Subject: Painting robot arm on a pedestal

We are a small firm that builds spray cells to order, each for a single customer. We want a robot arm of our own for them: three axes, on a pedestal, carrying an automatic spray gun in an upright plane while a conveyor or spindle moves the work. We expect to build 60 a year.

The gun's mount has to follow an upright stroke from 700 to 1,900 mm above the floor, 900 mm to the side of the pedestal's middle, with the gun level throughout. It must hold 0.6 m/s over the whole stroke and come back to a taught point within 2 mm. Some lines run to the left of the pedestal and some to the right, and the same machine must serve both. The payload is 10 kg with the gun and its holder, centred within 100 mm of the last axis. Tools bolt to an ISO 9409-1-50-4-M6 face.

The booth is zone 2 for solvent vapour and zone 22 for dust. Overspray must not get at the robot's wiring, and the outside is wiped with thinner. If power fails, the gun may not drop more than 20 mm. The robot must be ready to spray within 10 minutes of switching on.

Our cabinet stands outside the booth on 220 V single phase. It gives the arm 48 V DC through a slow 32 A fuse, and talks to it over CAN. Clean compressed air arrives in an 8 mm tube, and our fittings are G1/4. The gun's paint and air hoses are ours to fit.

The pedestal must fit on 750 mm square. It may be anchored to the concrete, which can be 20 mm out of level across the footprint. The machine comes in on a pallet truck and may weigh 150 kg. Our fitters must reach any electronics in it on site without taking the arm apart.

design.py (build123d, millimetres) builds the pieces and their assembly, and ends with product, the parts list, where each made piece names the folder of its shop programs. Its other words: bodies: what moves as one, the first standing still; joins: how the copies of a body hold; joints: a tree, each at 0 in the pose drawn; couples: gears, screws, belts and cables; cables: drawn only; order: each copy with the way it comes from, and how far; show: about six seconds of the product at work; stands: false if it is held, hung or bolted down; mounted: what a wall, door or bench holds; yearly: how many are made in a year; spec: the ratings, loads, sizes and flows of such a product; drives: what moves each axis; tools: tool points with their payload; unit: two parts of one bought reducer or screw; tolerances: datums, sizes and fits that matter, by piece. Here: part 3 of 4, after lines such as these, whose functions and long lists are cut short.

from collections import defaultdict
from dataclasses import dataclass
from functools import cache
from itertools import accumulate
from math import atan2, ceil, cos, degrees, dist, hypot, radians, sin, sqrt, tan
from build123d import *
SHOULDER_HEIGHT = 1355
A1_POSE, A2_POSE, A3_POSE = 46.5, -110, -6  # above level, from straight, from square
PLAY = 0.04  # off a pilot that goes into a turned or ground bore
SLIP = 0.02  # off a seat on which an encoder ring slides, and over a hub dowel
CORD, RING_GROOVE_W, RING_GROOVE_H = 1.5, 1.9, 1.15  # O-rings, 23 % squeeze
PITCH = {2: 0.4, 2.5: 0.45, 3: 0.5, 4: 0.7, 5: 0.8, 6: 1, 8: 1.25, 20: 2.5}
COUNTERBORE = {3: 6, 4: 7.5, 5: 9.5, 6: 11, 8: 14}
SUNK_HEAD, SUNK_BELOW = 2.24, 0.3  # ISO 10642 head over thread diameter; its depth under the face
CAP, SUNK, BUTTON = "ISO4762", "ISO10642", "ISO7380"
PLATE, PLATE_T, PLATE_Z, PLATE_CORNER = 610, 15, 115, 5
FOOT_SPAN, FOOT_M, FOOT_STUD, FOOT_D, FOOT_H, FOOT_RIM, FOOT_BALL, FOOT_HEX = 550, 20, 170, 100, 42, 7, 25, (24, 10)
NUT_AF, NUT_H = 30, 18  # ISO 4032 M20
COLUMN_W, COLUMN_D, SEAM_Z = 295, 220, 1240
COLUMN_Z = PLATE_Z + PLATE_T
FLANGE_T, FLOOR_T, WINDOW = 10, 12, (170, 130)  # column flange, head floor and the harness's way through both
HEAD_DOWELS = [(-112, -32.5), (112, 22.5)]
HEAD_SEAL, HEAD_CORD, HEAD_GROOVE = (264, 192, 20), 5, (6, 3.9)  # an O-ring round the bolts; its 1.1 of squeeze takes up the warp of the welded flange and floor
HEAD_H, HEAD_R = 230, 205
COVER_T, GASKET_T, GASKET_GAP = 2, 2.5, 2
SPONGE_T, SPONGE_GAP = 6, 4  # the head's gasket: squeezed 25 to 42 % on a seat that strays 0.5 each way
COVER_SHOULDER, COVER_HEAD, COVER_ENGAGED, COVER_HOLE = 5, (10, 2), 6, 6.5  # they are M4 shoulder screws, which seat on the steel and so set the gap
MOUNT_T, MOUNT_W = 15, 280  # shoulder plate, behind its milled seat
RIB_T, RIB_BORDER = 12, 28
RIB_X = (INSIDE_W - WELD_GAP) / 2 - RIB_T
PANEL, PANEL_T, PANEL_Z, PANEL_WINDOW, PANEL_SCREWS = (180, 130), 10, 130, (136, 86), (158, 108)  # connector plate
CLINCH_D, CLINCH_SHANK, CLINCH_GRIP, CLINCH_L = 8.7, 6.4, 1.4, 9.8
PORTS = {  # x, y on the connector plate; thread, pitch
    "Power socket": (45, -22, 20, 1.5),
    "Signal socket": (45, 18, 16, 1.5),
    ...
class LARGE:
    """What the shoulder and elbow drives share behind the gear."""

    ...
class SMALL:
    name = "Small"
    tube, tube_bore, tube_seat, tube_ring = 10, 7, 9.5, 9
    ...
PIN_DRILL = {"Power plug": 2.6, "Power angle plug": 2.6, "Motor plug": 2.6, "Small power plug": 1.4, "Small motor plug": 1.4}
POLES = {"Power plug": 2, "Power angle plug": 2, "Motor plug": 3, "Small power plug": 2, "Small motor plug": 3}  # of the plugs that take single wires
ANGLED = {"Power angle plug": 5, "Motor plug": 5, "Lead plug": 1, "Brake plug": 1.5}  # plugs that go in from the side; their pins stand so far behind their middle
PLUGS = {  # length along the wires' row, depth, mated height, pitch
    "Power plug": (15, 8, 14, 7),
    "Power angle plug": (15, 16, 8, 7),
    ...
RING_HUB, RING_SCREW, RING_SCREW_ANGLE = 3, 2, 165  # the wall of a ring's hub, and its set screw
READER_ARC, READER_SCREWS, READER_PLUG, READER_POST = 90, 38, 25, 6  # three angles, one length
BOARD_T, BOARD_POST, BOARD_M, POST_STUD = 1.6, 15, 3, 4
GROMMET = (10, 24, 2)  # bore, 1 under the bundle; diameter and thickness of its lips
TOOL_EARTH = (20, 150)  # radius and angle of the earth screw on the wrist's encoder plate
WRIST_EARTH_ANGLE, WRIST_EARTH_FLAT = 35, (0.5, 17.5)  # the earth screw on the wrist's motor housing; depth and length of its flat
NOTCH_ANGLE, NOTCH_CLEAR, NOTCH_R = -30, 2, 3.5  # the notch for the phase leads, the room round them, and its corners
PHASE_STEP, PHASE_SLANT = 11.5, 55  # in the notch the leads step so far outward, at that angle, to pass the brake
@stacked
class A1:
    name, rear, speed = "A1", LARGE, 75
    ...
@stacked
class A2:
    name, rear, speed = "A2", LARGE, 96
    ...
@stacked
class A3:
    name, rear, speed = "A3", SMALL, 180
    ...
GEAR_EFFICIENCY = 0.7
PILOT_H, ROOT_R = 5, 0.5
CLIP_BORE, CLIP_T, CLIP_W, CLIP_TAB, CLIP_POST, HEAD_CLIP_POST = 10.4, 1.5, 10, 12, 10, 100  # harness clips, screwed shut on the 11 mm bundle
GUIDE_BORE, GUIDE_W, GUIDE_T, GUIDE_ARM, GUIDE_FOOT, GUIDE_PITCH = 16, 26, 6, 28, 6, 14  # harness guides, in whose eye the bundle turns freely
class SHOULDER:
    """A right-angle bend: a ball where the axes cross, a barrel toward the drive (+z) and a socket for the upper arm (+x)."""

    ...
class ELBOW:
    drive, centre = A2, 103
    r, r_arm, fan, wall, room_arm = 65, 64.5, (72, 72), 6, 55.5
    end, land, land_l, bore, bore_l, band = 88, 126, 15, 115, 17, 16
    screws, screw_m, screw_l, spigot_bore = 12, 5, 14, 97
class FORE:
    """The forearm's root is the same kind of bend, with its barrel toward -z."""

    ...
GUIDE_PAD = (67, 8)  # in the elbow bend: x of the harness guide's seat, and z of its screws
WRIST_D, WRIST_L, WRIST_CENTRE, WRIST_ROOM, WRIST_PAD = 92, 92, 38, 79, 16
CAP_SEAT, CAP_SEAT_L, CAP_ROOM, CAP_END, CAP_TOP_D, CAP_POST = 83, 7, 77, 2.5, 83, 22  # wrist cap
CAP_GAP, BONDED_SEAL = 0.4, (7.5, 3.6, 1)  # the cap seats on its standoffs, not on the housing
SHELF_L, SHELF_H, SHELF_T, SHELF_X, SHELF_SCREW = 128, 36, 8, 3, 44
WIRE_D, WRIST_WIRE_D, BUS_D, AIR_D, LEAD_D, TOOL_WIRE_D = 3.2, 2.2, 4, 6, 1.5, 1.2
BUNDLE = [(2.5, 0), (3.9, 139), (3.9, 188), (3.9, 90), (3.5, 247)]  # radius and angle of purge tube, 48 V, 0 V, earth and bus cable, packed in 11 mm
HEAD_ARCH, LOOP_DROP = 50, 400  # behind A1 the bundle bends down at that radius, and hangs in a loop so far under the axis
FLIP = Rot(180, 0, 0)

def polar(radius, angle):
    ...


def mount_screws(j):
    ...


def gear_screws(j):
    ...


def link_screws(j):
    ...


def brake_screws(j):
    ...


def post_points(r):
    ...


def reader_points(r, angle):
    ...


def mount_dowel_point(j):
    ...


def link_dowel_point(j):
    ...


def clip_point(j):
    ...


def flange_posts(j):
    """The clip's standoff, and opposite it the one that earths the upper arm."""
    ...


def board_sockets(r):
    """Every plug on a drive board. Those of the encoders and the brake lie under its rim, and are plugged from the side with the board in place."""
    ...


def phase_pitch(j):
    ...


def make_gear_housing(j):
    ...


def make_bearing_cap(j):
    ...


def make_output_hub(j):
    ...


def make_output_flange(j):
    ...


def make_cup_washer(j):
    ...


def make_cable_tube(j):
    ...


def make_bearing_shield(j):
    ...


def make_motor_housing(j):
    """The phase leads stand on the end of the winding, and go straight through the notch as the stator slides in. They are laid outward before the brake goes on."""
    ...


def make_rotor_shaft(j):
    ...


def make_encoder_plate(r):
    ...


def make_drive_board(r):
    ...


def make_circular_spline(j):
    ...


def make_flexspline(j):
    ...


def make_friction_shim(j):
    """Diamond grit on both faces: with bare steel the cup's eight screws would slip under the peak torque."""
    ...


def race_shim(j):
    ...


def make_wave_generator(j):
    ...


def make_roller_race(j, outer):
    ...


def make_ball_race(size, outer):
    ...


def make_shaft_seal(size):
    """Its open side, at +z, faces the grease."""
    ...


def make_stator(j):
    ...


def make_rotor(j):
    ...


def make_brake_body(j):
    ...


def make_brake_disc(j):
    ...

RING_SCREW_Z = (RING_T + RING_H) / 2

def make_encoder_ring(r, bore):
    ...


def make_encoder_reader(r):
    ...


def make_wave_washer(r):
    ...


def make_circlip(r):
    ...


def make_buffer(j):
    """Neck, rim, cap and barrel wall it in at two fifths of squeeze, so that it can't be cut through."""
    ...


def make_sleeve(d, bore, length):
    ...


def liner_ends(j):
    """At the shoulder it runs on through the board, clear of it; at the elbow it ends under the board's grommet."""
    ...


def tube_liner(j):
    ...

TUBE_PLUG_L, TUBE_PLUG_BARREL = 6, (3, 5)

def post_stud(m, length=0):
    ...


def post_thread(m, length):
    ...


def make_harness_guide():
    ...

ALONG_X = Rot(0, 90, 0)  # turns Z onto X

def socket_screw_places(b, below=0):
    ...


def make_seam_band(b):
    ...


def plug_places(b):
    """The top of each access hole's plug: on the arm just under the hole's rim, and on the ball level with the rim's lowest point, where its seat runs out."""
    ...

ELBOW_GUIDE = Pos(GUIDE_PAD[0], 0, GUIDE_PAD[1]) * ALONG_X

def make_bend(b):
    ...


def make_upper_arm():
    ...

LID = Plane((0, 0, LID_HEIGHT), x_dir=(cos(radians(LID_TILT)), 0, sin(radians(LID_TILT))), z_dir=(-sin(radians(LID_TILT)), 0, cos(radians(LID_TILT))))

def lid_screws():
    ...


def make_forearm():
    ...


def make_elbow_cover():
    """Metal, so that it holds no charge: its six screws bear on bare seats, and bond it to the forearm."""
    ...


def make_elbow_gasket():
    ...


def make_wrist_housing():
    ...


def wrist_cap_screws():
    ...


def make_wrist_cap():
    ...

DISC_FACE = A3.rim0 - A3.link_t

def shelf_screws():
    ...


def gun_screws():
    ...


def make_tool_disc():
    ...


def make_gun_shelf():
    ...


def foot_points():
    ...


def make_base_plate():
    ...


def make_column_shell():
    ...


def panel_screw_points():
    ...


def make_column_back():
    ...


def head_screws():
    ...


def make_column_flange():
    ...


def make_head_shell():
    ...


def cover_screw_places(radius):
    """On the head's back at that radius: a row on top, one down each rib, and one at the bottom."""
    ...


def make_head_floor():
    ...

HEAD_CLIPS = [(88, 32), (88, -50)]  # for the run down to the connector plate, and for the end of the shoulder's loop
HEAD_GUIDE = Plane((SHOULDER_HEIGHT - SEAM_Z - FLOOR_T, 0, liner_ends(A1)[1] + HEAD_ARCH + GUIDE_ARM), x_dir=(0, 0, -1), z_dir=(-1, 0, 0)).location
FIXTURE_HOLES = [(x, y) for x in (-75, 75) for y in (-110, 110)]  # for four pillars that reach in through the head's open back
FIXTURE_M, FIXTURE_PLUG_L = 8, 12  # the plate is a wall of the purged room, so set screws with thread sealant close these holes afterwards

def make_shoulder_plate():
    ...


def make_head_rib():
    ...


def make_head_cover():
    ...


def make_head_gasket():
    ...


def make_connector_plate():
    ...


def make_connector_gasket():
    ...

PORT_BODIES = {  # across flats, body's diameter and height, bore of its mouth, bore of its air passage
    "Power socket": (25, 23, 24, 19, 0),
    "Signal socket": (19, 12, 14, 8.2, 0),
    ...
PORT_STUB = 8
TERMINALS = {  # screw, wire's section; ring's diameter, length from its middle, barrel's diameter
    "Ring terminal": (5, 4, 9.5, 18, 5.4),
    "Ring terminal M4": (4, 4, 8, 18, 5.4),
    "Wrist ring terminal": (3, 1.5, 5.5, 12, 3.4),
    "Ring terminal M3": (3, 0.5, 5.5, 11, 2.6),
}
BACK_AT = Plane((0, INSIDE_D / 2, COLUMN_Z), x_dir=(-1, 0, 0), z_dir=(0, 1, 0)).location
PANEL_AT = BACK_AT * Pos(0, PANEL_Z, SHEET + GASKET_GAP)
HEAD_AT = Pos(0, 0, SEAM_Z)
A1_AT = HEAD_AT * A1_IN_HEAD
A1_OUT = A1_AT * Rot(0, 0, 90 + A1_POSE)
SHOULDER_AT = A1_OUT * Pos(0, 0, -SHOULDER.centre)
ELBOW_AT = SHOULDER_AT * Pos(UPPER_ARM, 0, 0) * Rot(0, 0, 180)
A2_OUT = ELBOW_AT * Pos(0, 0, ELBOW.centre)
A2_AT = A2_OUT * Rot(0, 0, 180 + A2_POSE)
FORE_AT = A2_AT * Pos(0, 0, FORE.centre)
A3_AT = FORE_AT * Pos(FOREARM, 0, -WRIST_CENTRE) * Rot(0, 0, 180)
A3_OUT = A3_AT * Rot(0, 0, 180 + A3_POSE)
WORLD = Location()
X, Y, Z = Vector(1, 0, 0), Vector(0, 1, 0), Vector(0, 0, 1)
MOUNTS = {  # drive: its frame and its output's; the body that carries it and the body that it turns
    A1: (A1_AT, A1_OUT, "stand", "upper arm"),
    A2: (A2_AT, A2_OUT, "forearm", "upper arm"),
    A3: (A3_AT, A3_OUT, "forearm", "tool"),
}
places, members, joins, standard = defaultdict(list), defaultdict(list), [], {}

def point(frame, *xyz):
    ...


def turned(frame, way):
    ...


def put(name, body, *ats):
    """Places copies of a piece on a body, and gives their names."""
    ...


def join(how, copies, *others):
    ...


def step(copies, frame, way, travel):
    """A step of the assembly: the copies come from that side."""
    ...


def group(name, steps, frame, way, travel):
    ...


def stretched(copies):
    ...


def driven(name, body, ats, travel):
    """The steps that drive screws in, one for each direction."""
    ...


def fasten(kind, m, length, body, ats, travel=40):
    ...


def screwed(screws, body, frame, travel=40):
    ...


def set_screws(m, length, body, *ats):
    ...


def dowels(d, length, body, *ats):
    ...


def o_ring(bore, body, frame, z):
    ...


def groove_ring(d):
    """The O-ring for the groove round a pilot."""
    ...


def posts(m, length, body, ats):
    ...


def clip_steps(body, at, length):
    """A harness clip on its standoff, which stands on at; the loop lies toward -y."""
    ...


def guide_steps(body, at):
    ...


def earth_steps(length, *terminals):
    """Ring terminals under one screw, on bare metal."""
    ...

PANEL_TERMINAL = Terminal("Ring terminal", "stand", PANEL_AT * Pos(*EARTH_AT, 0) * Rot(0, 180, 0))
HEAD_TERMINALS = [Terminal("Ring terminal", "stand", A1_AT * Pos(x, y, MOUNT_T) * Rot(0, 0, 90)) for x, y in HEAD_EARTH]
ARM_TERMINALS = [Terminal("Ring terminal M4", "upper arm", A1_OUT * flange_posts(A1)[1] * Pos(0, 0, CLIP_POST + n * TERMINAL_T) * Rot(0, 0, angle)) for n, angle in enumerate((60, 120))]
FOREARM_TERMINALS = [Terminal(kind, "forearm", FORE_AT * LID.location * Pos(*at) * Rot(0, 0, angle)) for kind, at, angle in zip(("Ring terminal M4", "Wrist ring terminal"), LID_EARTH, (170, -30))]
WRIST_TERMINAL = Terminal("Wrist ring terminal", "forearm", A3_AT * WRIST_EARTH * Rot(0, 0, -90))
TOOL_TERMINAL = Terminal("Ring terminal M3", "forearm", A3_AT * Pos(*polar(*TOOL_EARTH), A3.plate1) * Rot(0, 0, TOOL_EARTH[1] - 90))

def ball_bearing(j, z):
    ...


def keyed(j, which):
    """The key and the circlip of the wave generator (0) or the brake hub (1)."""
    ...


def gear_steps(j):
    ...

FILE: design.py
def motor_steps(j):
    at, _, fixed, _ = MOUNTS[j]
    n, r, rotor = j.name, j.rear, f"{j.name} rotor"
    housing, shaft = put(f"{n} motor housing", fixed, at), put(f"{n} rotor shaft", rotor, at)
    (front_in, front_out), (rear_in, rear_out) = ball_bearing(j, j.front0), ball_bearing(j, j.rear0)
    join("press", front_in + rear_in, shaft)
    key, clip = keyed(j, 0)
    seal = join("press", put(f"{r.name} tube seal", rotor, at * Pos(0, 0, j.shaft0 + r.tube_seal[2] + 0.3) * FLIP), shaft)
    rotor_steps = [{"put": shaft}, step(seal, at, -Z, 10), step(join("glue", put(f"{n} rotor", rotor, at), shaft), at, -Z, 90), step(front_in + front_out, at, -Z, 50)]
    shield_steps = [{"put": put(f"{n} bearing shield", fixed, at)}, stretched(o_ring(groove_ring(j.gear_d), fixed, at, j.gear1 + j.shield_t / 2))]
    return [
        {"put": housing},
        step(join("glue", put(f"{n} stator", fixed, at), housing), at, -Z, 60),
        *group(f"{n} rotor set", rotor_steps, at, -Z, 100),
        step(rear_in + rear_out, at, Z, 60),
        step(put(f"{r.name} wave washer", fixed, at * Pos(0, 0, j.spring0)), at, -Z, 70),
        *group(f"{n} shield", shield_steps, at, -Z, 50),
        key,
        step(put(f"{n} wave generator", rotor, at), at, -Z, 40),
        stretched(clip),
    ]


def reader_steps(j, angle, z):
    at, _, fixed, _ = MOUNTS[j]
    r = j.rear
    reader = put(f"{r.name} encoder reader", fixed, at * Pos(0, 0, z) * Rot(0, 0, angle))
    return [step(reader, at, Z, 30), *fasten(CAP, r.reader_m, 6, fixed, [at * Pos(x, y, z + BOARD_T) for x, y in reader_points(r, angle)])]


def ring_steps(j, use, body, bore, z):
    """An encoder ring, and the set screw that locks it once its gap is gauged."""
    at = MOUNTS[j][0] * Pos(0, 0, z) * Rot(0, 0, RING_SCREW_ANGLE)
    screw = set_screws(RING_SCREW, RING_HUB, body, at * Pos((bore - SLIP) / 2 + RING_HUB, 0, RING_SCREW_Z) * ALONG_X)
    return step(put(f"{j.rear.name} {use} encoder ring", body, at), at, Z, 30), step(screw, at, X, 10)


def socket_at(j, name):
    _, x, y, angle, under = board_sockets(j.rear)[name]
    return MOUNTS[j][0] * Pos(x, y, j.board0 if under else j.board1) * Rot(0, 0, angle) * (FLIP if under else WORLD)


def rear_steps(j):
    at, out, fixed, turning = MOUNTS[j]
    n, r, rotor = j.name, j.rear, f"{j.name} rotor"
    key, clip = keyed(j, 1)
    tail = join("press", put(f"{r.name} tube bearing outer ring", rotor, at * Pos(0, 0, j.tail0)), [f"{n} rotor shaft-1"]) + put(f"{r.name} tube bearing inner ring", turning, at * Pos(0, 0, j.tail0))
    motor_ring, motor_screw = ring_steps(j, "motor", rotor, r.ring_seat, j.ring0)
    output_ring, output_screw = ring_steps(j, "output", turning, r.tube_ring, j.ring0 + READER_POST)
    plate, board = put(f"{r.name} encoder plate", fixed, at * Pos(0, 0, j.plate0)), put(f"{r.name} drive board", fixed, at * Pos(0, 0, j.board0))
    board_steps = [{"put": board}]
    for name, (kind, *_) in board_sockets(r).items():
        board_steps.append(step(join("solder", put(kind, fixed, socket_at(j, name)), board), socket_at(j, name), Z, 10))
    if j is A2:
        board_steps.append(step(put("Board grommet", fixed, at * Pos(0, 0, j.board0)), at, Z, 10))
    tops = [at * Pos(x, y, j.board1) for x, y in post_points(r)]
    return [
        step(tail, at, Z, 30),
        key,
        step(put(f"{n} brake", fixed, at) + put(f"{n} brake disc", rotor, at), at, Z, 50),
        stretched(clip),
        step(plate, at, Z, 30),
        *screwed(brake_screws(j), fixed, at),
        motor_ring,
        *reader_steps(j, r.reader_angles[0], j.plate1),
        motor_screw,
        output_ring,
        step(posts(r.reader_m, READER_POST, fixed, [at * Pos(x, y, j.plate1) for x, y in reader_points(r, r.reader_angles[1])]), at, Z, 30),
        *reader_steps(j, r.reader_angles[1], j.plate1 + READER_POST),
        output_screw,
        *(earth_steps(5, TOOL_TERMINAL) + earth_steps(6, WRIST_TERMINAL) if j is A3 else []),
        step(posts(BOARD_M, BOARD_POST, fixed, [at * Pos(x, y, j.plate1) for x, y in post_points(r)]), at, Z, 30),
        *group(f"{n} board", board_steps, at, Z, 30),
        *([step(posts(BOARD_M, CAP_POST, fixed, tops), at, Z, 30)] if j is A3 else fasten(CAP, BOARD_M, 6, fixed, tops)),
    ]


def drive_steps(j, host):
    """Builds a drive, and bolts it into the piece host."""
    at, out, fixed, turning = MOUNTS[j]
    d, length, _ = j.mount_dowel
    steps = [*gear_steps(j), *group(f"{j.name} motor", motor_steps(j), at, Z, 140), *screwed(gear_screws(j), fixed, at, 80), *rear_steps(j)]
    if j.dish:
        steps.append(step(join("press", put(f"{j.name} tube liner", turning, out * Pos(0, 0, liner_ends(j)[0])), [f"{j.name} {part}-1" for part in ("cable tube", "output hub", "output flange")]), at, -Z, 180))
    if j is A1:
        steps += clip_steps(turning, out * flange_posts(j)[0], CLIP_POST)
        steps += [step(posts(4, CLIP_POST, turning, [out * flange_posts(j)[1]]), at, -Z, 20), *earth_steps(8, *ARM_TERMINALS)]
    return [
        step(join("press", dowels(d, length, fixed, at * Pos(*mount_dowel_point(j)[0], 0.5 - length / 2 if j.base_cone else -length / 2)), host), at, -Z, 20),
        step(o_ring(j.collar, fixed, at, RING_GROOVE_H / 2), at, -Z, 10),
        *group(f"{j.name} drive", steps, at, -Z, 150),
        *screwed(mount_screws(j), fixed, at, 90),
    ]


# ================================================================ layout: stand and links
def column_steps():
    plate, shell = put("Base plate", "stand", Pos(0, 0, PLATE_Z)), put("Column shell", "stand", Pos(0, 0, COLUMN_Z))
    back, flange = put("Column back", "stand", BACK_AT), put("Column flange", "stand", Pos(0, 0, SEAM_Z - FLANGE_T))
    nuts = put("Clinch nut", "stand", *[BACK_AT * Pos(x, PANEL_Z + y, 0) * FLIP for x, y in panel_screw_points()])
    steps = [
        {"put": plate},
        step(join("weld", shell, plate), WORLD, Z, 20),
        *group("column back", [{"put": join("weld", back, plate, shell)}, step(join("press", nuts, back), BACK_AT, -Z, 10)], BACK_AT, Z, 30),
        step(join("weld", flange, shell, back), WORLD, Z, 20),
        step(join("press", dowels(8, 16, "stand", *[Pos(x, y, SEAM_Z - 8) for x, y in HEAD_DOWELS]), flange), WORLD, Z, 20),
    ]
    for n, (x, y) in enumerate(foot_points()):
        foot = put("Foot stud", "stand", Pos(x, y, 0)) + put("Foot pad", "stand", Pos(x, y, 0) * Rot(0, 0, degrees(atan2(y, x)) - 45))
        steps += group(f"foot {n + 1}", [{"put": foot}, step(put("Lock nut", "stand", Pos(x, y, PLATE_Z - NUT_H)), WORLD, Z, FOOT_STUD)], WORLD, -Z, FOOT_STUD)
    return steps


def head_steps():
    shell, floor, plate = put("Head shell", "stand", HEAD_AT), put("Head floor", "stand", HEAD_AT), put("Shoulder plate", "stand", A1_AT)
    ribs = put("Head rib", "stand", *[HEAD_AT * Plane.YZ.offset(x).location for x in (-RIB_X - RIB_T, RIB_X)])
    weldment = [{"put": floor}, step(join("weld", plate, floor), WORLD, Z, 20), step(join("weld", ribs, floor, plate), WORLD, Z, 20), step(join("weld", shell, floor, plate, ribs), WORLD, -Y, COLUMN_D + 10)]
    weldment.append(step(set_screws(FIXTURE_M, FIXTURE_PLUG_L, "stand", *[A1_AT * Pos(x, y, MOUNT_T) for x, y in FIXTURE_HOLES]), A1_AT, Z, 30))
    return [
        step(put("Head seal", "stand", Pos(0, 0, SEAM_Z - HEAD_GROOVE[1] / 2)), WORLD, Z, 20),
        *group("head", weldment, WORLD, Z, 20),
        *screwed(head_screws(), "stand", HEAD_AT, HEAD_H),
        *drive_steps(A1, plate),
        *guide_steps("stand", A1_AT * HEAD_GUIDE),
        *[one for terminal in HEAD_TERMINALS for one in earth_steps(6, terminal)],
        *[one for at in HEAD_CLIPS for one in clip_steps("stand", A1_AT * Pos(*at, MOUNT_T), HEAD_CLIP_POST)],
    ]


def socket_ring(b, body, frame):
    return stretched(o_ring(b.bore, body, frame * ALONG_X, b.end - RING_GROOVE_H / 2))


def seam_steps(b, body, frame, band):
    """The radial screws of a spigot, and the band that hides them."""
    screws = fasten(SUNK, b.screw_m, b.screw_l, body, [frame * at for at in socket_screw_places(b, SUNK_BELOW)], 10)
    return [*screws, stretched(join("press", put(band, body, frame * Pos(b.end - b.land_l, 0, 0) * ALONG_X), [{SHOULDER: "Shoulder bend-1", ELBOW: "Elbow bend-1", FORE: "Forearm-1"}[b]]))]


def link_steps(b, frame, bend_copy, plug):
    """The screws from a bend into its drive's flange, and the plugs over them."""
    out = MOUNTS[b.drive][1]
    plugs = join("press", put(plug, "upper arm", *[frame * at for at in plug_places(b)]), bend_copy)
    return [*screwed(link_screws(b.drive), "upper arm", out, 170), step(plugs, frame, -Z, 50)]


def upper_arm_steps():
    shoulder = put("Shoulder bend", "upper arm", SHOULDER_AT)
    return [
        stretched(o_ring(A1.pilot, "upper arm", A1_OUT, A1.rim0 - RING_GROOVE_H / 2)),
        step(shoulder, A1_OUT, -Z, 70),
        *link_steps(SHOULDER, SHOULDER_AT, shoulder, "Shoulder plug"),
        socket_ring(SHOULDER, "upper arm", SHOULDER_AT),
        step(put("Upper arm", "upper arm", SHOULDER_AT * ALONG_X), SHOULDER_AT, X, 40),
        *seam_steps(SHOULDER, "upper arm", SHOULDER_AT, "Shoulder band"),
        socket_ring(ELBOW, "upper arm", ELBOW_AT),
        *group("elbow bend", [{"put": put("Elbow bend", "upper arm", ELBOW_AT)}, *guide_steps("upper arm", ELBOW_AT * ELBOW_GUIDE)], SHOULDER_AT, X, 40),
        *seam_steps(ELBOW, "upper arm", ELBOW_AT, "Elbow band"),
    ]


def wrist_steps():
    housing = put("Wrist housing", "forearm", A3_AT)
    steps = [{"put": housing}, *drive_steps(A3, housing)]
    cap = [{"put": put("Wrist cap", "forearm", A3_AT)}, stretched(o_ring(groove_ring(CAP_SEAT), "forearm", A3_AT, WRIST_L - CAP_SEAT_L / 2))]
    screws = wrist_cap_screws()
    seals = put("Bonded seal", "forearm", *[A3_AT * Pos(x, y, screws.face + CAP_END) for x, y in screws.points])
    return [*steps, *group("wrist cap", cap, A3_AT, Z, 60), step(seals, A3_AT, Z, 10), *screwed(screws, "forearm", A3_AT)]


def forearm_steps():
    forearm, lid = put("Forearm", "forearm", FORE_AT), FORE_AT * LID.location
    steps = [
        {"put": forearm},
        *drive_steps(A2, forearm),
        stretched(o_ring(A2.pilot, "upper arm", A2_OUT, A2.rim0 - RING_GROOVE_H / 2)),
        socket_ring(FORE, "forearm", FORE_AT),
        *group("wrist", wrist_steps(), FORE_AT, X, 30),
        *seam_steps(FORE, "forearm", FORE_AT, "Wrist band"),
    ]
    return [
        *group("forearm", steps, A2_AT, Z, 120),
        *link_steps(ELBOW, ELBOW_AT, ["Elbow bend-1"], "Elbow plug"),
        *earth_steps(8, FOREARM_TERMINALS[0]),
        *earth_steps(6, FOREARM_TERMINALS[1]),
        step(put("Elbow gasket", "forearm", lid * Pos(0, 0, (GASKET_GAP - GASKET_T) / 2)), FORE_AT, Z, 70),
        step(put("Elbow cover", "forearm", FORE_AT), FORE_AT, Z, 70),
        *screwed(lid_screws(), "forearm", lid),
    ]


def tool_steps():
    shelf_at = A3_OUT * Plane((SHELF_X + SHELF_T / 2, 0, DISC_FACE), x_dir=(0, 1, 0), z_dir=(-1, 0, 0)).location
    d, length, _ = A3.link_dowel
    plate, dowel = put("Tool disc", "tool", A3_OUT), dowels(d, length, "tool", A3_OUT * Pos(*link_dowel_point(A3)[0], A3.rim0 - length / 2))
    disc = [{"put": plate}, step(join("press", dowel, plate), A3_OUT, Z, 20), step(put("Gun shelf", "tool", shelf_at), A3_OUT, -Z, 10), *screwed(shelf_screws(), "tool", A3_OUT)]
    return [
        *group("gun holder", disc, A3_OUT, -Z, 20),
        *screwed(link_screws(A3), "tool", A3_OUT),
        step(put("Spray gun", "tool", A3_OUT), A3_OUT, -Z, 50),
        *screwed(gun_screws(), "tool", A3_OUT),
    ]


def port_at(name):
    """The differential pressure switch sits inside, where its plus port feels the purge; its minus port is the stub, open to the booth behind a sintered filter."""
    x, y, *_ = PORTS[name]
    return PANEL_AT * (Pos(x, y, 0) * FLIP if name == "Pressure switch" else Pos(x, y, PANEL_T))

def closing_steps():
    """The connector plate with its sockets and valves, and the head's cover."""
    panel = [{"put": put("Connector plate", "stand", PANEL_AT)}]
    panel += [step(put(name, "stand", port_at(name)), port_at(name), Z, 20) for name in PORTS]
    panel += earth_steps(6, PANEL_TERMINAL)
    return [
        step(put("Connector gasket", "stand", PANEL_AT * Pos(0, 0, -(GASKET_GAP + GASKET_T) / 2)), PANEL_AT, Z, 10),
        *group("connector plate", panel, PANEL_AT, Z, 30),
        *fasten(CAP, 4, 20, "stand", [PANEL_AT * Pos(x, y, PANEL_T) for x, y in panel_screw_points()]),
        step(put("Head gasket", "stand", HEAD_AT), WORLD, Y + Z, 150),
        step(put("Head cover", "stand", HEAD_AT), WORLD, Y + Z, 150),
        *driven("Shoulder screw", "stand", [HEAD_AT * at for at in sum(cover_screw_places(HEAD_R), [])], 50),
    ]


order = [*column_steps(), *head_steps(), *upper_arm_steps(), *forearm_steps(), *tool_steps(), *closing_steps()]


# ================================================================ layout: harness
# Five lines lie round the bundle's axis: the purge tube, 48 V, 0 V, earth and the bus cable.
AIR, WIRES, EARTH, BUS = 0, (1, 2), 3, 4
LINE_FINISH = ["#3f8fd2 plastic", "#c0281e plastic", "#1d3fa0 plastic", "#7fb52a plastic", "#6b3fa0 plastic"]
PHASE_FINISH = ["#6b4226 plastic", "black plastic", "grey plastic"]


def via(body, frame, xyz, way):
    return [body, point(frame, *xyz), turned(frame, Vector(way))]


def bundled(line, body, frame, xyz, way, side):
    """Where a line passes a station of the bundle; the purge tube lies toward side."""
    return via(body, frame * Plane(xyz, x_dir=side, z_dir=way).location, (*polar(*BUNDLE[line]), 0), Z)


def curve(body, frame, start, way, toward, radius, angle=90):
    """The stations of a bend that leaves start along way."""
    turns = [polar(1, a) for a in range(0, angle + 1, 45)]
    return [via(body, frame, tuple(Vector(start) + (way * s + toward * (1 - c)) * radius), way * c + toward * s) for c, s in turns]


def twisted(line, stations, side, twist):
    """A line of the bundle from one grip to the next. The purge tube starts toward side, and the joint's twist spreads evenly over the length."""
    runs, way, before = [0, *accumulate(dist(a[1], b[1]) for a, b in zip(stations, stations[1:]))], [], Vector(stations[0][2])
    for (body, at, heading), run in zip(stations, runs):
        heading = Vector(heading)
        side, before = side - (heading + before) * (side.dot(heading) / (1 + heading.dot(before))), heading
        way.append(bundled(line, body, WORLD, at, heading, side.rotate(Axis((0, 0, 0), heading), twist * run / runs[-1])))
    return way


def backward(way):
    return [[body, at, [-v + 0 for v in heading]] for body, at, heading in way[::-1]]


def plug_mouth(j, name, pole=1):
    """Where a wire leaves a plug; its z looks along the wire."""
    kind = board_sockets(j.rear)[name][0]
    _, depth, height, pitch = PLUGS[kind]
    across = ((POLES[kind] + 1) / 2 - pole) * pitch if kind in POLES else 0
    return socket_at(j, name) * (Pos(depth / 2, across, height / 2) * ALONG_X if kind in ANGLED else Pos(0, across, height))


def plugged(j, name, pole=1):
    return via(MOUNTS[j][2], plug_mouth(j, name, pole), (0, 0, 0), Z)


def arch(j, start, end, top):
    """The crown of a loop over the board from one upright run to another; all in the drive's frame."""
    (x0, y0), (x1, y1) = start, end
    return via(MOUNTS[j][2], MOUNTS[j][0], ((x0 + x1) / 2, (y0 + y1) / 2, top), (x1 - x0, y1 - y0, 0))


def mouth_in_drive(j, name, pole=1):
    return (MOUNTS[j][0].inverse() * plug_mouth(j, name, pole)).position


def at_terminal(terminal, radius=0, toward=Z):
    """Where a wire leaves a ring terminal's barrel, and its first bend."""
    *_, length, barrel = TERMINALS[terminal.kind]
    return curve(terminal.body, terminal.at, (0, length, barrel / 2 + 0.3), Y, toward, radius, 90 if radius else 0)


# The middle of each clip's loop; the bundle runs along x.
CLIP_LOOP = CLIP_T + CLIP_BORE / 2
ARM_GRIP = A1_OUT * Rot(0, 0, A1.exit_angle) * Pos(clip_point(A1)[0], 0, A1.rim0 - PILOT_H - CLIP_POST - CLIP_LOOP)
COLUMN_GRIP, LOOP_GRIP = (A1_AT * Pos(x, y - CLIP_TAB, MOUNT_T + HEAD_CLIP_POST + CLIP_LOOP) for x, y in HEAD_CLIPS)


def shoulder_length():
    """What twists with A1: from the clip on the output flange through the tube and the guide, and in a hanging loop back up to the clip in the head."""
    radius, top = clip_point(A1)[0] - CLIP_W / 2, liner_ends(A1)[1]
    _, y, z = (A1_AT.inverse() * LOOP_GRIP).position
    across = Vector(0, y, z - top - HEAD_ARCH)
    return [
        *curve("upper arm", ARM_GRIP, (-CLIP_W / 2, 0, 0), -X, Z, radius),
        via("upper arm", A1_AT, (0, 0, 0), Z),
        *curve("stand", A1_AT, (0, 0, top), Z, X, HEAD_ARCH),
        *curve("stand", A1_AT, (LOOP_DROP, 0, top + HEAD_ARCH), X, across.normalized(), across.length / 2, 180),
        via("stand", LOOP_GRIP, (-CLIP_W / 2, 0, 0), -X),
    ]


def elbow_length():
    """What twists with A2: from the same clip past the link screws, up the whole upper arm, and through the guide and the tube to the board's grommet."""
    x, z = GUIDE_PAD
    return [
        *[via("upper arm", ARM_GRIP, (run, 0, 0), X) for run in (-CLIP_W / 2, 22)],
        via("upper arm", SHOULDER_AT, (170, -28, 28), (1, 0.12, -0.12)),
        *curve("upper arm", ELBOW_AT, (x, 0, z - GUIDE_ARM), -X, Z, x),
        via("forearm", A2_AT, (0, 0, A2.board0), Z),
    ]


def round_the_shoulder(line):
    """Laid without twist while the upper arm stands upright."""
    return twisted(line, backward(shoulder_length()), Vector(turned(LOOP_GRIP, Y)), 90 - A1_POSE)


def round_the_elbow(line):
    """Laid without twist while the arm is straight."""
    return twisted(line, elbow_length(), Vector(turned(ARM_GRIP, -Z)), A2_POSE)


def centre_plug(line):
    return "bus centre" if line == BUS else "power centre"


def from_centre(line):
    """From the A1 board toward the loop's clip."""
    bend_r = {1: 20, 2: 15, BUS: 13}[line]
    return curve("stand", A1_AT, mouth_in_drive(A1, centre_plug(line), line), Z, Vector(*polar(1, -45), 0), bend_r)


def into_centre(line):
    """From the A2 board's grommet to its plug; the purge tube goes on over the board's rim, and earth to the forearm's lug."""
    x, y = polar(*BUNDLE[line])
    if line == AIR:
        return curve("forearm", A2_AT, (x, y, A2.board0), Z, X, 3.3 * AIR_D)[1:]
    if line == EARTH:
        return curve("forearm", A2_AT, (x, y, A2.board1 + GROMMET[2]), Z, Vector(*polar(1, 12), 0), 3.8 * WIRE_D) + backward(at_terminal(FOREARM_TERMINALS[0]))
    end = mouth_in_drive(A2, centre_plug(line), line)
    return [via("forearm", A2_AT, (x, y, end.Z), Z), arch(A2, (x, y), (end.X, end.Y), end.Z + hypot(end.X - x, end.Y - y) / 2), *backward([plugged(A2, centre_plug(line), line)])]


def from_rim(j, line):
    """The start of a line that leaves a board toward +x."""
    at, _, fixed, _ = MOUNTS[j]
    if line in WIRES:
        return [plugged(j, "power rim", line)] if j is A1 else curve(fixed, plug_mouth(j, "power rim", line), (0, 0, 0), Z, -Y, 15, 45)
    return curve(fixed, at, mouth_in_drive(j, "bus rim"), Z, X, 3.2 * BUS_D)


def down_the_column(line):
    """From the clip in the head to the connector plate."""
    low = SHOULDER_HEIGHT - COLUMN_Z - PANEL_Z - 310
    way = [bundled(line, "stand", COLUMN_GRIP, (run, 0, 0), X, side) for run, side in ((-CLIP_W / 2, -Y - Z), (low, -Y))]
    if line == EARTH:
        return [*way, via("stand", PANEL_TERMINAL.at, (0, 60, 40), -Y - Z), *backward(at_terminal(PANEL_TERMINAL))]
    px, py, *_ = PORTS[{AIR: "Purge inlet", BUS: "Signal socket"}.get(line, "Power socket")]
    px += 8 * (1.5 - line) if line in WIRES else 0
    return [*way, via("stand", PANEL_AT, (px, py + 60, -70), -Y + 0.3 * Z), via("stand", PANEL_AT, (px, py, PANEL_T - PORT_STUB), Z)]


def head_to_elbow(line):
    return round_the_shoulder(line) + round_the_elbow(line)[1:] + into_centre(line)


def down_the_forearm(line):
    stations = [via("forearm", FORE_AT, xyz, way) for xyz, way in (((105, 12, 22), X - 0.55 * Z), ((170, 10, 5), X), ((260, 7, 5), X), ((350, 3, 5), X), ((FORE.end - 20, 0, 5), X))]
    return twisted(line, stations, Vector(turned(FORE_AT, -Y)), -90)


def into_wrist(line):
    """Up between the motor and the wrist's wall, and over the board's flat into the plug."""
    if line == AIR:
        return [via("forearm", A3_AT, (WRIST_D / 2 + 16, -6, WRIST_CENTRE + 19), -X)]
    if line == EARTH:
        return backward(at_terminal(WRIST_TERMINAL, 3.2 * WRIST_WIRE_D, Z.rotate(Axis.Y, WRIST_EARTH_ANGLE)))
    name, d = ("bus rim", BUS_D) if line == BUS else ("power rim", WRIST_WIRE_D)
    end, x, bend_r = mouth_in_drive(A3, name, line), SMALL.board_flat + 4.5, 3.1 * d
    low, top = A3.stack1 - 7, end.Z + min(bend_r, (x - end.X) / 2)
    way = [via("forearm", A3_AT, (x + bend_r, end.Y, low), -X), via("forearm", A3_AT, (x, end.Y, low + bend_r), Z), via("forearm", A3_AT, (x, end.Y, end.Z), Z)]
    crown = [via("forearm", A3_AT, (at, end.Y, top), -X) for at in (x - bend_r, end.X + bend_r)]
    return [*way, *crown, *backward([plugged(A3, name, line)])]


def cable(d, finish, way):
    return {"d": d, "finish": finish, "through": way}


def harness():
    lines = []
    for line in (*WIRES, BUS):
        d, thin, finish = *((BUS_D, BUS_D) if line == BUS else (WIRE_D, WRIST_WIRE_D)), LINE_FINISH[line]
        lines += [
            cable(d, finish, from_rim(A1, line) + down_the_column(line)),
            cable(d, finish, from_centre(line) + head_to_elbow(line)),
            cable(thin, finish, from_rim(A2, line) + down_the_forearm(line) + into_wrist(line)),
        ]
    (x, y0), (_, y1) = HEAD_CLIPS
    over = via("stand", COLUMN_GRIP, (-x / 2, (y1 - y0) / 2, 8), -Y)
    air = [*backward(down_the_column(AIR)), over, *head_to_elbow(AIR), *down_the_forearm(AIR), *into_wrist(AIR)]
    return [*lines, cable(AIR_D, LINE_FINISH[AIR], air)]


def switch_leads():
    """Light blue, as they are intrinsically safe."""
    switch, vent, socket, high = port_at("Pressure switch"), port_at("Exhaust valve"), port_at("Switch socket"), PORT_BODIES["Pressure switch"][2]
    across = Vector(point(switch.inverse() * socket, -2, 2, -PANEL_T))
    pressure = [*curve("stand", switch, (0, 0, high), Z, across.normalized(), across.length / 2, 180), via("stand", socket, (-2, 2, -PORT_STUB), Z)]
    across = Vector(point(vent.inverse() * socket, 2, -2, 0)) - Y * 5.2
    flow = curve("stand", vent, (0, 5.2, -PORT_STUB), -Z, across.normalized(), across.length / 2, 180)
    return [cable(WIRE_D, "#8cc8f0 plastic", pressure), cable(WRIST_WIRE_D, "#8cc8f0 plastic", flow)]


def earth_wires():
    """From screw to screw: connector plate, shoulder plate, upper arm, forearm, wrist; and through the wrist's cable tube to the tool."""
    stand = [*at_terminal(HEAD_TERMINALS[0], 15), via("stand", COLUMN_GRIP, (-22, 0, -21), Z), *down_the_column(EARTH)]
    up = [via("stand", LOOP_GRIP, xyz, way) for xyz, way in (((-36, -34, -4), Z), ((-30, -12, 16), Y + 0.4 * X))]
    back = [via("upper arm", ARM_GRIP, xyz, way) for xyz, way in (((6, BUNDLE[EARTH][0], 0), X), ((18, 8, -12), 0.2 * Y - Z), ((6, 3, -24), -0.6 * Y - X), ((-36, -20, -10), 0.4 * Z - X))]
    shoulder = at_terminal(HEAD_TERMINALS[1], 15) + up + round_the_shoulder(EARTH) + back + backward(at_terminal(ARM_TERMINALS[1]))
    on = [via("upper arm", ARM_GRIP, xyz, way) for xyz, way in (((-36, 22, -4), X - 0.2 * Z), ((40, 22, -10), X))]
    elbow = at_terminal(ARM_TERMINALS[0]) + on + round_the_elbow(EARTH)[2:] + into_centre(EARTH)
    wrist = at_terminal(FOREARM_TERMINALS[1], 10, -Z) + down_the_forearm(EARTH)[1:] + into_wrist(EARTH)
    side, bend_r, start = A3_AT * Rot(0, 0, TOOL_EARTH[1]), 3.2 * TOOL_WIRE_D, A3.hub0 - A3.web + TUBE_PLUG_L + TUBE_PLUG_BARREL[1]
    top, barrel = A3.board0 - 3, (side.inverse() * Pos(at_terminal(TOOL_TERMINAL)[0][1])).position
    tool = [via("tool", side, (0, 0, start), Z), via("forearm", side, (0, 0, top - bend_r), Z), via("forearm", side, (bend_r, 0, top), X), via("forearm", side, (barrel.X, 0, top), X),
            via("forearm", side, (barrel.X + (top - barrel.Z) / 2, 0, (top + barrel.Z) / 2), -Z), *backward(at_terminal(TOOL_TERMINAL))]
    return [cable(d, LINE_FINISH[EARTH], way) for d, way in ((WIRE_D, stand), (WIRE_D, shoulder), (WIRE_D, elbow), (WRIST_WIRE_D, wrist), (TOOL_WIRE_D, tool))]


def round_the_rim(j, name, radius, angle, z):
    """A lead that starts outward from there, and turns in a loop outside the board's rim into its plug."""
    at, _, fixed, _ = MOUNTS[j]
    bend_r, end = 3.4 * LEAD_D, mouth_in_drive(j, name)
    out, back = Vector(*polar(1, angle), 0), Vector(*polar(1, j.rear.lead_angles[name]), 0)
    start, turn = out * radius + Z * z, out * hypot(end.X, end.Y) + Z * z
    across = (end - turn).normalized()
    loop = [(turn + (out + across) * bend_r, across), (end + (back - across) * bend_r, across)]
    way = [(start, out), *[(turn, out)] * ((turn - start).length > 3), *(loop if (end - turn).length > 3 * bend_r else [((turn + end + (out + back) * bend_r) / 2, across)])]
    return [via(fixed, at, tuple(p), tuple(heading)) for p, heading in way] + backward([plugged(j, name)])


def phase_lead(j, pole):
    """From the end of the winding out through the notch, and past brake and board to the plug."""
    at, _, fixed, _ = MOUNTS[j]
    notch, bend_r, (c, s), mouth = Rot(0, 0, NOTCH_ANGLE), 3.2 * j.wire, polar(1, PHASE_SLANT), mouth_in_drive(j, "motor", pole)
    root, turn, slant = Vector(j.coil_r, (2 - pole) * phase_pitch(j), j.stack1 + j.coil_out), Vector(1 - c, 0, s) * bend_r, Vector(s, 0, c)
    run = slant * ((PHASE_STEP - 2 * turn.X) / s)
    riser = root + turn * 2 + run
    way = [via(fixed, at * notch, tuple(p), heading) for p, heading in ((root, Z), (root + turn, slant), (root + turn + run, slant), (riser, Z))]
    if j.rear.board_flat:
        x = j.rear.board_flat + 3
        over = [via(fixed, at, (x, mouth.Y, j.board0), Z), via(fixed, at, (x, mouth.Y, mouth.Z), Z), arch(j, (x, mouth.Y), (mouth.X, mouth.Y), mouth.Z + (x - mouth.X) / 2)]
    else:
        over = [via(fixed, at * notch, ((notch.inverse() * Pos(mouth)).position.X + bend_r, root.Y, mouth.Z - bend_r), Z)]
    return way + over + backward([plugged(j, "motor", pole)])


def drive_leads(j):
    """The three phases, and the leads of the brake and the two encoders."""
    r, leads = j.rear, [cable(j.wire, finish, phase_lead(j, pole)) for pole, finish in enumerate(PHASE_FINISH, 1)]
    for name, angle, z in zip(("motor encoder", "output encoder"), r.reader_angles, (j.plate1, j.plate1 + READER_POST)):
        leads.append(cable(LEAD_D, "grey plastic", round_the_rim(j, name, r.reader_lead + 2, angle + READER_PLUG, z + BOARD_T + 1.5)))
    return [*leads, cable(LEAD_D, "black plastic", round_the_rim(j, "brake", r.brake_d / 2, r.lead_angles["brake"], j.plate0 - 4))]


# ================================================================ bill of materials
WHITE, DARK, YELLOW, LIGHT = "#e8e6e1 paint", "#2b333d paint", "#e0a512 paint", "#ecebe6 plastic"
ALUMINIUM, CASTING, STEEL, ALLOY = "aluminium 6061-T6", "aluminium A356", "mild steel S235", "alloy steel 42CrMo4"
ACETAL = "acetal (POM)"
SPONGE = "foam"  # soft closed-cell FKM sponge, which bears the thinner


def made(material, finish, *names):
    return {name: {"folder": name.lower().replace(" ", "_"), "material": material, "finish": finish} for name in names}


def bought(what, material, finish, grams=None, **more):
    return {"bought": what, "material": material, "finish": finish} | ({"grams": grams} if grams else {}) | more


def thread(male, d, z0, z1, pitch=None):
    return {"male": male, "d": d, "pitch": pitch or PITCH[d], "from": [0, 0, z0], "to": [0, 0, z1]}


def sleeve(d, bore, length):
    return bought(f"PTFE sleeve {d:g} x {bore:g} x {length}", "PTFE", "white plastic")


def shaft_seal(size):
    return bought("narrow radial shaft seal {} x {} x {}, FKM".format(*size), "rubber FKM", "#5a3a2a rubber")


def encoder_ring(r, bore):
    screw = {"male": False, "d": RING_SCREW, "pitch": PITCH[RING_SCREW], "from": [bore / 2 + RING_HUB, 0, RING_SCREW_Z], "to": [bore / 2, 0, RING_SCREW_Z]}
    return bought(f"magnetic ring {r.ring} x {bore} on a set-screw hub, for an absolute encoder", "stainless steel 430", "blackened steel", threads=[screw])


def drive_pieces(j):
    n = j.name
    gear = f"cup-type strain wave reducer set, size {j.size}, {j.ratio}:1, {j.rated} N m, wave generator bored {j.rear.seat}"
    race = "crossed roller bearing {} x {} x {}, ".format(*j.race) + f"{j.race_kn} kN static"
    motor = f"frameless brushless motor {j.motor_d} x {j.stack}, 48 V, {j.torque} N m at {j.amps} A, {j.motor_peak} N m peak"
    brake = f"flat spring-applied hollow-shaft brake {j.rear.brake_d} x {j.brake_l}, 24 V {j.brake_watts} W, {j.brake_torque} N m"
    pieces = {
        **made(ALUMINIUM, {A1: WHITE, A2: WHITE, A3: DARK}[j], f"{n} gear housing"),
        **made(*((ALLOY, "blackened steel") if j.stop_angle else (ALUMINIUM, DARK)), f"{n} bearing cap"),
        **made(ALUMINIUM, "aluminium", f"{n} bearing shield", f"{n} motor housing"),
        **made(ALLOY, "blackened steel", f"{n} output hub", f"{n} output flange", f"{n} cup washer"),
        **made(ALLOY, "steel", f"{n} rotor shaft", f"{n} cable tube"),
        **{f"{n} {part}": bought(gear, ALLOY, "steel", grams) for part, grams in zip(("circular spline", "flexspline", "wave generator"), j.gear_grams)},
        **{f"{n} output bearing {ring} ring": bought(race, "bearing steel 100Cr6", "steel", grams) for ring, grams in zip(("inner", "outer"), j.race_grams)},
        f"{n} stator": bought(motor, "electrical steel M270-35A", "copper", j.motor_grams[0]),
        f"{n} rotor": bought(motor, "steel C45", "steel", j.motor_grams[1]),
        f"{n} brake": bought(brake, "steel C45", "zinc steel", j.brake_grams[0]),
        f"{n} brake disc": bought(brake, "steel C45", "blackened steel", j.brake_grams[1]),
        f"{n} friction shim": bought(f"diamond-coated friction shim for a size {j.size} cup", "spring steel", "nickel"),
        f"{n} output seal": shaft_seal(j.seal),
    }
    if j.dish:
        pieces[f"{n} tube liner"] = sleeve(*tube_liner(j))
    if j.stop_angle:
        pieces[f"{n} buffer"] = bought("polyurethane buffer block {} x {} x {}, 65 Shore D".format(*j.buffer), "TPU", "black plastic")
    else:
        pieces[f"{n} bearing shim"] = bought("shim ring {:g} x {:g} x {:g}, from a set in steps of 0.02".format(*race_shim(j)), "spring steel", "steel")
    return pieces


def motor_fits(j):
    """Bearing shield and motor housing slide into the gear housing's bore, which centres the rotor on the circular spline: H7 on h6."""
    bore = {"at": [0, 0, j.shield1], "d": j.gear_d, "size": "H7"}
    *shield, housing = ({"at": [0, 0, z], "d": j.gear_d - PLAY, "size": "h6"} for z in (j.gear1 + 1, j.shield1 - 1, j.shield1 + 2))  # the shield has a land on each side of its O-ring
    return {f"{j.name} {piece}": {"features": features} for piece, features in (("gear housing", [bore]), ("bearing shield", shield), ("motor housing", [housing]))}


def rear_pieces(r):
    n = r.name
    bearing = f"deep groove ball bearing {r.bearing_name}-2RS, " + "{} x {} x {}".format(*r.bearing)
    tail = f"deep groove ball bearing {r.tube_bearing_name}-2RS, " + "{} x {} x {}".format(*r.tube_bearing)
    return {
        **made(ALUMINIUM, "aluminium", f"{n} encoder plate"),
        **made("FR4", "green", f"{n} drive board"),
        **{f"{n} rotor bearing {ring} ring": bought(bearing, "bearing steel 100Cr6", "steel", grams) for ring, grams in zip(("inner", "outer"), r.bearing_grams)},
        **{f"{n} tube bearing {ring} ring": bought(tail, "bearing steel 100Cr6", "steel") for ring in ("inner", "outer")},
        **{f"{n} {use} encoder ring": encoder_ring(r, bore) for use, bore in (("motor", r.ring_seat), ("output", r.tube_ring))},
        f"{n} tube seal": shaft_seal(r.tube_seal),
        f"{n} encoder reader": bought(f"absolute encoder readhead for a {r.ring} mm ring, 19 bit, 5 V", "FR4", "#1c5a32 plastic", 4),
        f"{n} wave washer": bought("bearing preload wave washer {0} x {1} x {2}, three waves, {4} high when free, about 30 N at {3}".format(*r.spring), "spring steel", "blackened steel", flexible=True),
        f"{n} circlip": bought(f"circlip DIN 471 {r.seat} x {r.clip}", "spring steel", "blackened steel", flexible=True),
        f"{n} key": bought(f"parallel key DIN 6885 A {r.key[0]} x {r.key[0]} x {r.key[1]}", "steel C45", "steel"),
    }


def standoff(m, length):
    threads = [thread(True, m, 0, -post_stud(m, length)), thread(False, m, length, length - post_thread(m, length))]
    return {f"Standoff M{m}x{length}": bought(f"hexagon standoff M{m} x {length}, male and female", "free-cutting steel 11SMnPb30", "zinc steel", threads=threads)}


FOOT = f"steel anchor foot M{FOOT_M} x {FOOT_STUD}, its swivel stud bolted through a {FOOT_D} mm pad for two floor anchors, 15 kN down and 5 kN up"
PORT_NAMES = {
    "Power socket": "M23 power receptacle, 48 V 56 A on two pairs of 28 A contacts, PE contact on its shell",
    "Signal socket": "M12 receptacle, A-coded, 8 poles, 30 V 2 A, for CAN and the 24 V torque-off and brake release lines",
    "Switch socket": "M12 receptacle, B-coded, 5 poles, 60 V, blue insert, for the intrinsically safe loops of pressure switch and flow switch",
    "Purge inlet": "bulkhead push-in fitting G1/4, 8 mm to 6 mm tube",
    "Pressure switch": "ATEX differential pressure switch G1/4, dry contact for an 8 V Ex i loop, makes at 2 mbar of its case over its filtered port",
    "Exhaust valve": "purge exhaust valve G1/4 with spark arrester and flow switch, opens at 10 mbar, dry contact for an 8 V Ex i loop, makes at 60 l/min",
}
STANDARD_GRADES = {"ORING": {"material": "rubber FKM"}, BUTTON: {"finish": "stainless steel 304"}, SUNK: {"finish": "#d8ae3c paint"}}
PLUG_NAMES = {
    "Power plug": "keyed board plug and socket, 2 dovetailed single poles of 7 x 8, 45 A, 60 A peak",
    "Power angle plug": "keyed board plug and socket, angled, 2 dovetailed single poles of 7 x 8, 45 A, 60 A peak",
    "Motor plug": "keyed board plug and socket, angled, 3 dovetailed single poles, motor coding, 45 A",
    "Small power plug": "keyed board plug and socket, 2 poles, 15 A",
    "Small motor plug": "keyed board plug and socket, 3 poles, motor coding, 15 A",
    "Bus plug": "latching board plug and socket, 1.25 mm, 8 poles, 50 V, 1 A",
    "Lead plug": "keyed board plug and socket, side entry, 1 mm, 6 poles",
    "Brake plug": "latching board plug and socket, side entry, 1.25 mm, 2 poles, 1 A",
}

pieces = {
    **made(STEEL, WHITE, "Base plate", "Column shell", "Column back", "Column flange", "Head shell", "Head floor", "Shoulder plate", "Head rib", "Head cover", "Connector plate"),
    **made(SPONGE, "black rubber", "Head gasket"),
    **made("rubber FKM", "black rubber", "Connector gasket", "Elbow gasket"),
    **made("rubber FKM", LIGHT, "Shoulder band", "Elbow band", "Wrist band"),
    **made(CASTING, WHITE, "Shoulder bend", "Upper arm", "Elbow cover"),
    **made(CASTING, DARK, "Elbow bend", "Forearm", "Wrist housing"),
    **made(ACETAL, "white plastic", "Harness guide"),
    **made(ALUMINIUM, DARK, "Wrist cap"),
    **made(ALUMINIUM, YELLOW, "Tool disc", "Gun shelf"),
    **drive_pieces(A1), **drive_pieces(A2), **drive_pieces(A3), **rear_pieces(LARGE), **rear_pieces(SMALL),
    "Foot stud": bought(FOOT, "steel C45", "zinc steel", threads=[thread(True, FOOT_M, FOOT_H, FOOT_H + FOOT_STUD)]),
    "Foot pad": bought(FOOT, STEEL, "#151719 paint"),
    "Lock nut": {"bought": f"ISO4032 M{FOOT_M}"},
    "Clinch nut": bought("blind self-clinching nut M4", "steel C45", "zinc steel", threads=[thread(False, 4, -CLINCH_GRIP, CLINCH_L - 2)]),
    "Shoulder screw": bought(f"low-head shoulder screw {COVER_SHOULDER} x {COVER_T + SPONGE_GAP}, M4", "stainless steel 304", "stainless steel 304",
                             threads=[thread(True, 4, -COVER_T - SPONGE_GAP, -COVER_T - SPONGE_GAP - COVER_ENGAGED)]),
    "Head seal": bought(f"O-ring 275 x {HEAD_CORD}, FKM", "rubber FKM", "black rubber"),
    "Bonded seal": bought("bonded seal M3, {} x {} x {}".format(*BONDED_SEAL), "stainless steel 304", "stainless steel 304"),
    "Board grommet": bought(f"slit strain-relief grommet for a {LARGE.board_bore} mm hole, bore {GROMMET[0]}", "rubber EPDM", "black rubber"),
    "Tube plug": bought(f"knurled press-in earth plug for a {SMALL.tube_bore} mm hole, with a crimp barrel", "brass C360", "nickel"),
    **{name: bought(f"{what}, with its sealing ring", "brass C360", "nickel", threads=[thread(True, PORTS[name][2], 0, -PORT_STUB, PORTS[name][3])]) for name, what in PORT_NAMES.items()},
    **{name: bought(what, "PA6", "#d9b310 plastic" if name in PIN_DRILL else "#efe9d8 plastic") for name, what in PLUG_NAMES.items()},
    **{name: bought(f"crimp ring terminal M{m}, {wire} mm2", "copper", "tin") for name, (m, wire, *_) in TERMINALS.items()},
    "Harness clip": bought("nylon P-clip for a bundle of 10 to 11 mm", "PA6", "black plastic"),
    "Shoulder plug": bought(f"headed sealing plug with a pull knob, for a {COUNTERBORE[A1.link[3]]} mm hole", "TPE", "#9a9da0 plastic"),
    "Elbow plug": bought(f"headed sealing plug with a pull knob, for an {COUNTERBORE[A2.link[3]]} mm hole", "TPE", "#14171b plastic"),
    "Spray gun": bought("automatic air spray gun, 1.2 mm nozzle, 7 bar", "aluminium 6061-T6", "#77808a paint", 780),
    **standoff(SMALL.reader_m, READER_POST), **standoff(LARGE.reader_m, READER_POST), **standoff(BOARD_M, BOARD_POST), **standoff(BOARD_M, CAP_POST),
    **standoff(4, CLIP_POST), **standoff(4, HEAD_CLIP_POST),
    **{name: {"bought": what} | STANDARD_GRADES.get(what.split()[0], {}) for name, what in standard.items()},
}


def hinge(name, on, moves, frame, low=None, high=None):
    return {"name": name, "type": "hinge", "on": on, "moves": moves, "at": point(frame, 0, 0, 0), "axis": turned(frame, Z)} | ({"range": [low, high]} if high else {})


def rating(j):
    """What motor and gear give at the joint."""
    gain = j.ratio * GEAR_EFFICIENCY
    return {"rated": min(j.rated, int(j.torque * gain)), "peak": min(j.peak, int(j.motor_peak * gain)), "speed": j.speed}


if __name__ == "__main__":
    assembly = Compound(children=[
        *[at * make_base_plate() for at in places["Base plate"]],  # Base plate
        *[at * make_column_shell() for at in places["Column shell"]],  # Column shell
        *[at * make_column_back() for at in places["Column back"]],  # Column back
        *[at * make_column_flange() for at in places["Column flange"]],  # Column flange
        *[at * make_head_shell() for at in places["Head shell"]],  # Head shell
        *[at * make_head_floor() for at in places["Head floor"]],  # Head floor
        *[at * make_shoulder_plate() for at in places["Shoulder plate"]],  # Shoulder plate
        *[at * make_head_rib() for at in places["Head rib"]],  # Head rib
        *[at * make_head_cover() for at in places["Head cover"]],  # Head cover
        *[at * make_connector_plate() for at in places["Connector plate"]],  # Connector plate
        *[at * make_head_gasket() for at in places["Head gasket"]],  # Head gasket
        *[at * make_connector_gasket() for at in places["Connector gasket"]],  # Connector gasket
        *[at * make_elbow_gasket() for at in places["Elbow gasket"]],  # Elbow gasket
        *[at * make_seam_band(SHOULDER) for at in places["Shoulder band"]],  # Shoulder band
        *[at * make_seam_band(ELBOW) for at in places["Elbow band"]],  # Elbow band
        *[at * make_seam_band(FORE) for at in places["Wrist band"]],  # Wrist band
        *[at * make_bend(SHOULDER) for at in places["Shoulder bend"]],  # Shoulder bend
        *[at * make_upper_arm() for at in places["Upper arm"]],  # Upper arm
        *[at * make_bend(ELBOW) for at in places["Elbow bend"]],  # Elbow bend
        *[at * make_forearm() for at in places["Forearm"]],  # Forearm
        *[at * make_wrist_housing() for at in places["Wrist housing"]],  # Wrist housing
        *[at * make_elbow_cover() for at in places["Elbow cover"]],  # Elbow cover
        *[at * make_wrist_cap() for at in places["Wrist cap"]],  # Wrist cap
        *[at * make_tool_disc() for at in places["Tool disc"]],  # Tool disc
        *[at * make_gun_shelf() for at in places["Gun shelf"]],  # Gun shelf
        *[at * make_harness_guide() for at in places["Harness guide"]],  # Harness guide
        *[at * make_gear_housing(A1) for at in places["A1 gear housing"]],  # A1 gear housing
        *[at * make_bearing_cap(A1) for at in places["A1 bearing cap"]],  # A1 bearing cap
        *[at * make_bearing_shield(A1) for at in places["A1 bearing shield"]],  # A1 bearing shield
        *[at * make_motor_housing(A1) for at in places["A1 motor housing"]],  # A1 motor housing
        *[at * make_cable_tube(A1) for at in places["A1 cable tube"]],  # A1 cable tube
        *[at * make_output_hub(A1) for at in places["A1 output hub"]],  # A1 output hub
        *[at * make_output_flange(A1) for at in places["A1 output flange"]],  # A1 output flange
        *[at * make_cup_washer(A1) for at in places["A1 cup washer"]],  # A1 cup washer
        *[at * make_rotor_shaft(A1) for at in places["A1 rotor shaft"]],  # A1 rotor shaft
        *[at * make_circular_spline(A1) for at in places["A1 circular spline"]],  # A1 circular spline
        *[at * make_flexspline(A1) for at in places["A1 flexspline"]],  # A1 flexspline
        *[at * make_wave_generator(A1) for at in places["A1 wave generator"]],  # A1 wave generator
        *[at * make_roller_race(A1, outer=False) for at in places["A1 output bearing inner ring"]],  # A1 output bearing inner ring
        *[at * make_roller_race(A1, outer=True) for at in places["A1 output bearing outer ring"]],  # A1 output bearing outer ring
        *[at * make_stator(A1) for at in places["A1 stator"]],  # A1 stator
        *[at * make_rotor(A1) for at in places["A1 rotor"]],  # A1 rotor
        *[at * make_brake_body(A1) for at in places["A1 brake"]],  # A1 brake
        *[at * make_brake_disc(A1) for at in places["A1 brake disc"]],  # A1 brake disc
        *[at * make_friction_shim(A1) for at in places["A1 friction shim"]],  # A1 friction shim
        *[at * make_shaft_seal(A1.seal) for at in places["A1 output seal"]],  # A1 output seal
        *[at * make_sleeve(*tube_liner(A1)) for at in places["A1 tube liner"]],  # A1 tube liner
        *[at * make_buffer(A1) for at in places["A1 buffer"]],  # A1 buffer
        *[at * make_gear_housing(A2) for at in places["A2 gear housing"]],  # A2 gear housing
        *[at * make_bearing_cap(A2) for at in places["A2 bearing cap"]],  # A2 bearing cap
        *[at * make_bearing_shield(A2) for at in places["A2 bearing shield"]],  # A2 bearing shield
        *[at * make_motor_housing(A2) for at in places["A2 motor housing"]],  # A2 motor housing
        *[at * make_cable_tube(A2) for at in places["A2 cable tube"]],  # A2 cable tube
        *[at * make_output_hub(A2) for at in places["A2 output hub"]],  # A2 output hub
        *[at * make_output_flange(A2) for at in places["A2 output flange"]],  # A2 output flange
        *[at * make_cup_washer(A2) for at in places["A2 cup washer"]],  # A2 cup washer
        *[at * make_rotor_shaft(A2) for at in places["A2 rotor shaft"]],  # A2 rotor shaft
        *[at * make_circular_spline(A2) for at in places["A2 circular spline"]],  # A2 circular spline
        *[at * make_flexspline(A2) for at in places["A2 flexspline"]],  # A2 flexspline
        *[at * make_wave_generator(A2) for at in places["A2 wave generator"]],  # A2 wave generator
        *[at * make_roller_race(A2, outer=False) for at in places["A2 output bearing inner ring"]],  # A2 output bearing inner ring
        *[at * make_roller_race(A2, outer=True) for at in places["A2 output bearing outer ring"]],  # A2 output bearing outer ring
        *[at * make_stator(A2) for at in places["A2 stator"]],  # A2 stator
        *[at * make_rotor(A2) for at in places["A2 rotor"]],  # A2 rotor
        *[at * make_brake_body(A2) for at in places["A2 brake"]],  # A2 brake
        *[at * make_brake_disc(A2) for at in places["A2 brake disc"]],  # A2 brake disc
        *[at * make_friction_shim(A2) for at in places["A2 friction shim"]],  # A2 friction shim
        *[at * make_shaft_seal(A2.seal) for at in places["A2 output seal"]],  # A2 output seal
        *[at * make_sleeve(*tube_liner(A2)) for at in places["A2 tube liner"]],  # A2 tube liner
        *[at * make_buffer(A2) for at in places["A2 buffer"]],  # A2 buffer
        *[at * make_gear_housing(A3) for at in places["A3 gear housing"]],  # A3 gear housing
        *[at * make_bearing_cap(A3) for at in places["A3 bearing cap"]],  # A3 bearing cap
        *[at * make_bearing_shield(A3) for at in places["A3 bearing shield"]],  # A3 bearing shield
        *[at * make_motor_housing(A3) for at in places["A3 motor housing"]],  # A3 motor housing
        *[at * make_cable_tube(A3) for at in places["A3 cable tube"]],  # A3 cable tube
        *[at * make_output_hub(A3) for at in places["A3 output hub"]],  # A3 output hub
        *[at * make_output_flange(A3) for at in places["A3 output flange"]],  # A3 output flange
        *[at * make_cup_washer(A3) for at in places["A3 cup washer"]],  # A3 cup washer
        *[at * make_rotor_shaft(A3) for at in places["A3 rotor shaft"]],  # A3 rotor shaft
        *[at * make_circular_spline(A3) for at in places["A3 circular spline"]],  # A3 circular spline
        *[at * make_flexspline(A3) for at in places["A3 flexspline"]],  # A3 flexspline
        *[at * make_wave_generator(A3) for at in places["A3 wave generator"]],  # A3 wave generator
        *[at * make_roller_race(A3, outer=False) for at in places["A3 output bearing inner ring"]],  # A3 output bearing inner ring
        *[at * make_roller_race(A3, outer=True) for at in places["A3 output bearing outer ring"]],  # A3 output bearing outer ring
        *[at * make_stator(A3) for at in places["A3 stator"]],  # A3 stator
        *[at * make_rotor(A3) for at in places["A3 rotor"]],  # A3 rotor
        *[at * make_brake_body(A3) for at in places["A3 brake"]],  # A3 brake
        *[at * make_brake_disc(A3) for at in places["A3 brake disc"]],  # A3 brake disc
        *[at * make_friction_shim(A3) for at in places["A3 friction shim"]],  # A3 friction shim
        *[at * make_shaft_seal(A3.seal) for at in places["A3 output seal"]],  # A3 output seal
        *[at * make_sleeve(*race_shim(A3)) for at in places["A3 bearing shim"]],  # A3 bearing shim
        *[at * make_encoder_plate(LARGE) for at in places["Large encoder plate"]],  # Large encoder plate
        *[at * make_drive_board(LARGE) for at in places["Large drive board"]],  # Large drive board

        *[at * make_ball_race(LARGE.bearing, outer=False) for at in places["Large rotor bearing inner ring"]],  # Large rotor bearing inner ring
        *[at * make_ball_race(LARGE.bearing, outer=True) for at in places["Large rotor bearing outer ring"]],  # Large rotor bearing outer ring
        *[at * make_ball_race(LARGE.tube_bearing, outer=False) for at in places["Large tube bearing inner ring"]],  # Large tube bearing inner ring
        *[at * make_ball_race(LARGE.tube_bearing, outer=True) for at in places["Large tube bearing outer ring"]],  # Large tube bearing outer ring
        *[at * make_shaft_seal(LARGE.tube_seal) for at in places["Large tube seal"]],  # Large tube seal
        *[at * make_encoder_ring(LARGE, LARGE.ring_seat) for at in places["Large motor encoder ring"]],  # Large motor encoder ring
        *[at * make_encoder_ring(LARGE, LARGE.tube_ring) for at in places["Large output encoder ring"]],  # Large output encoder ring
        *[at * make_encoder_reader(LARGE) for at in places["Large encoder reader"]],  # Large encoder reader
        *[at * make_wave_washer(LARGE) for at in places["Large wave washer"]],  # Large wave washer
        *[at * make_circlip(LARGE) for at in places["Large circlip"]],  # Large circlip
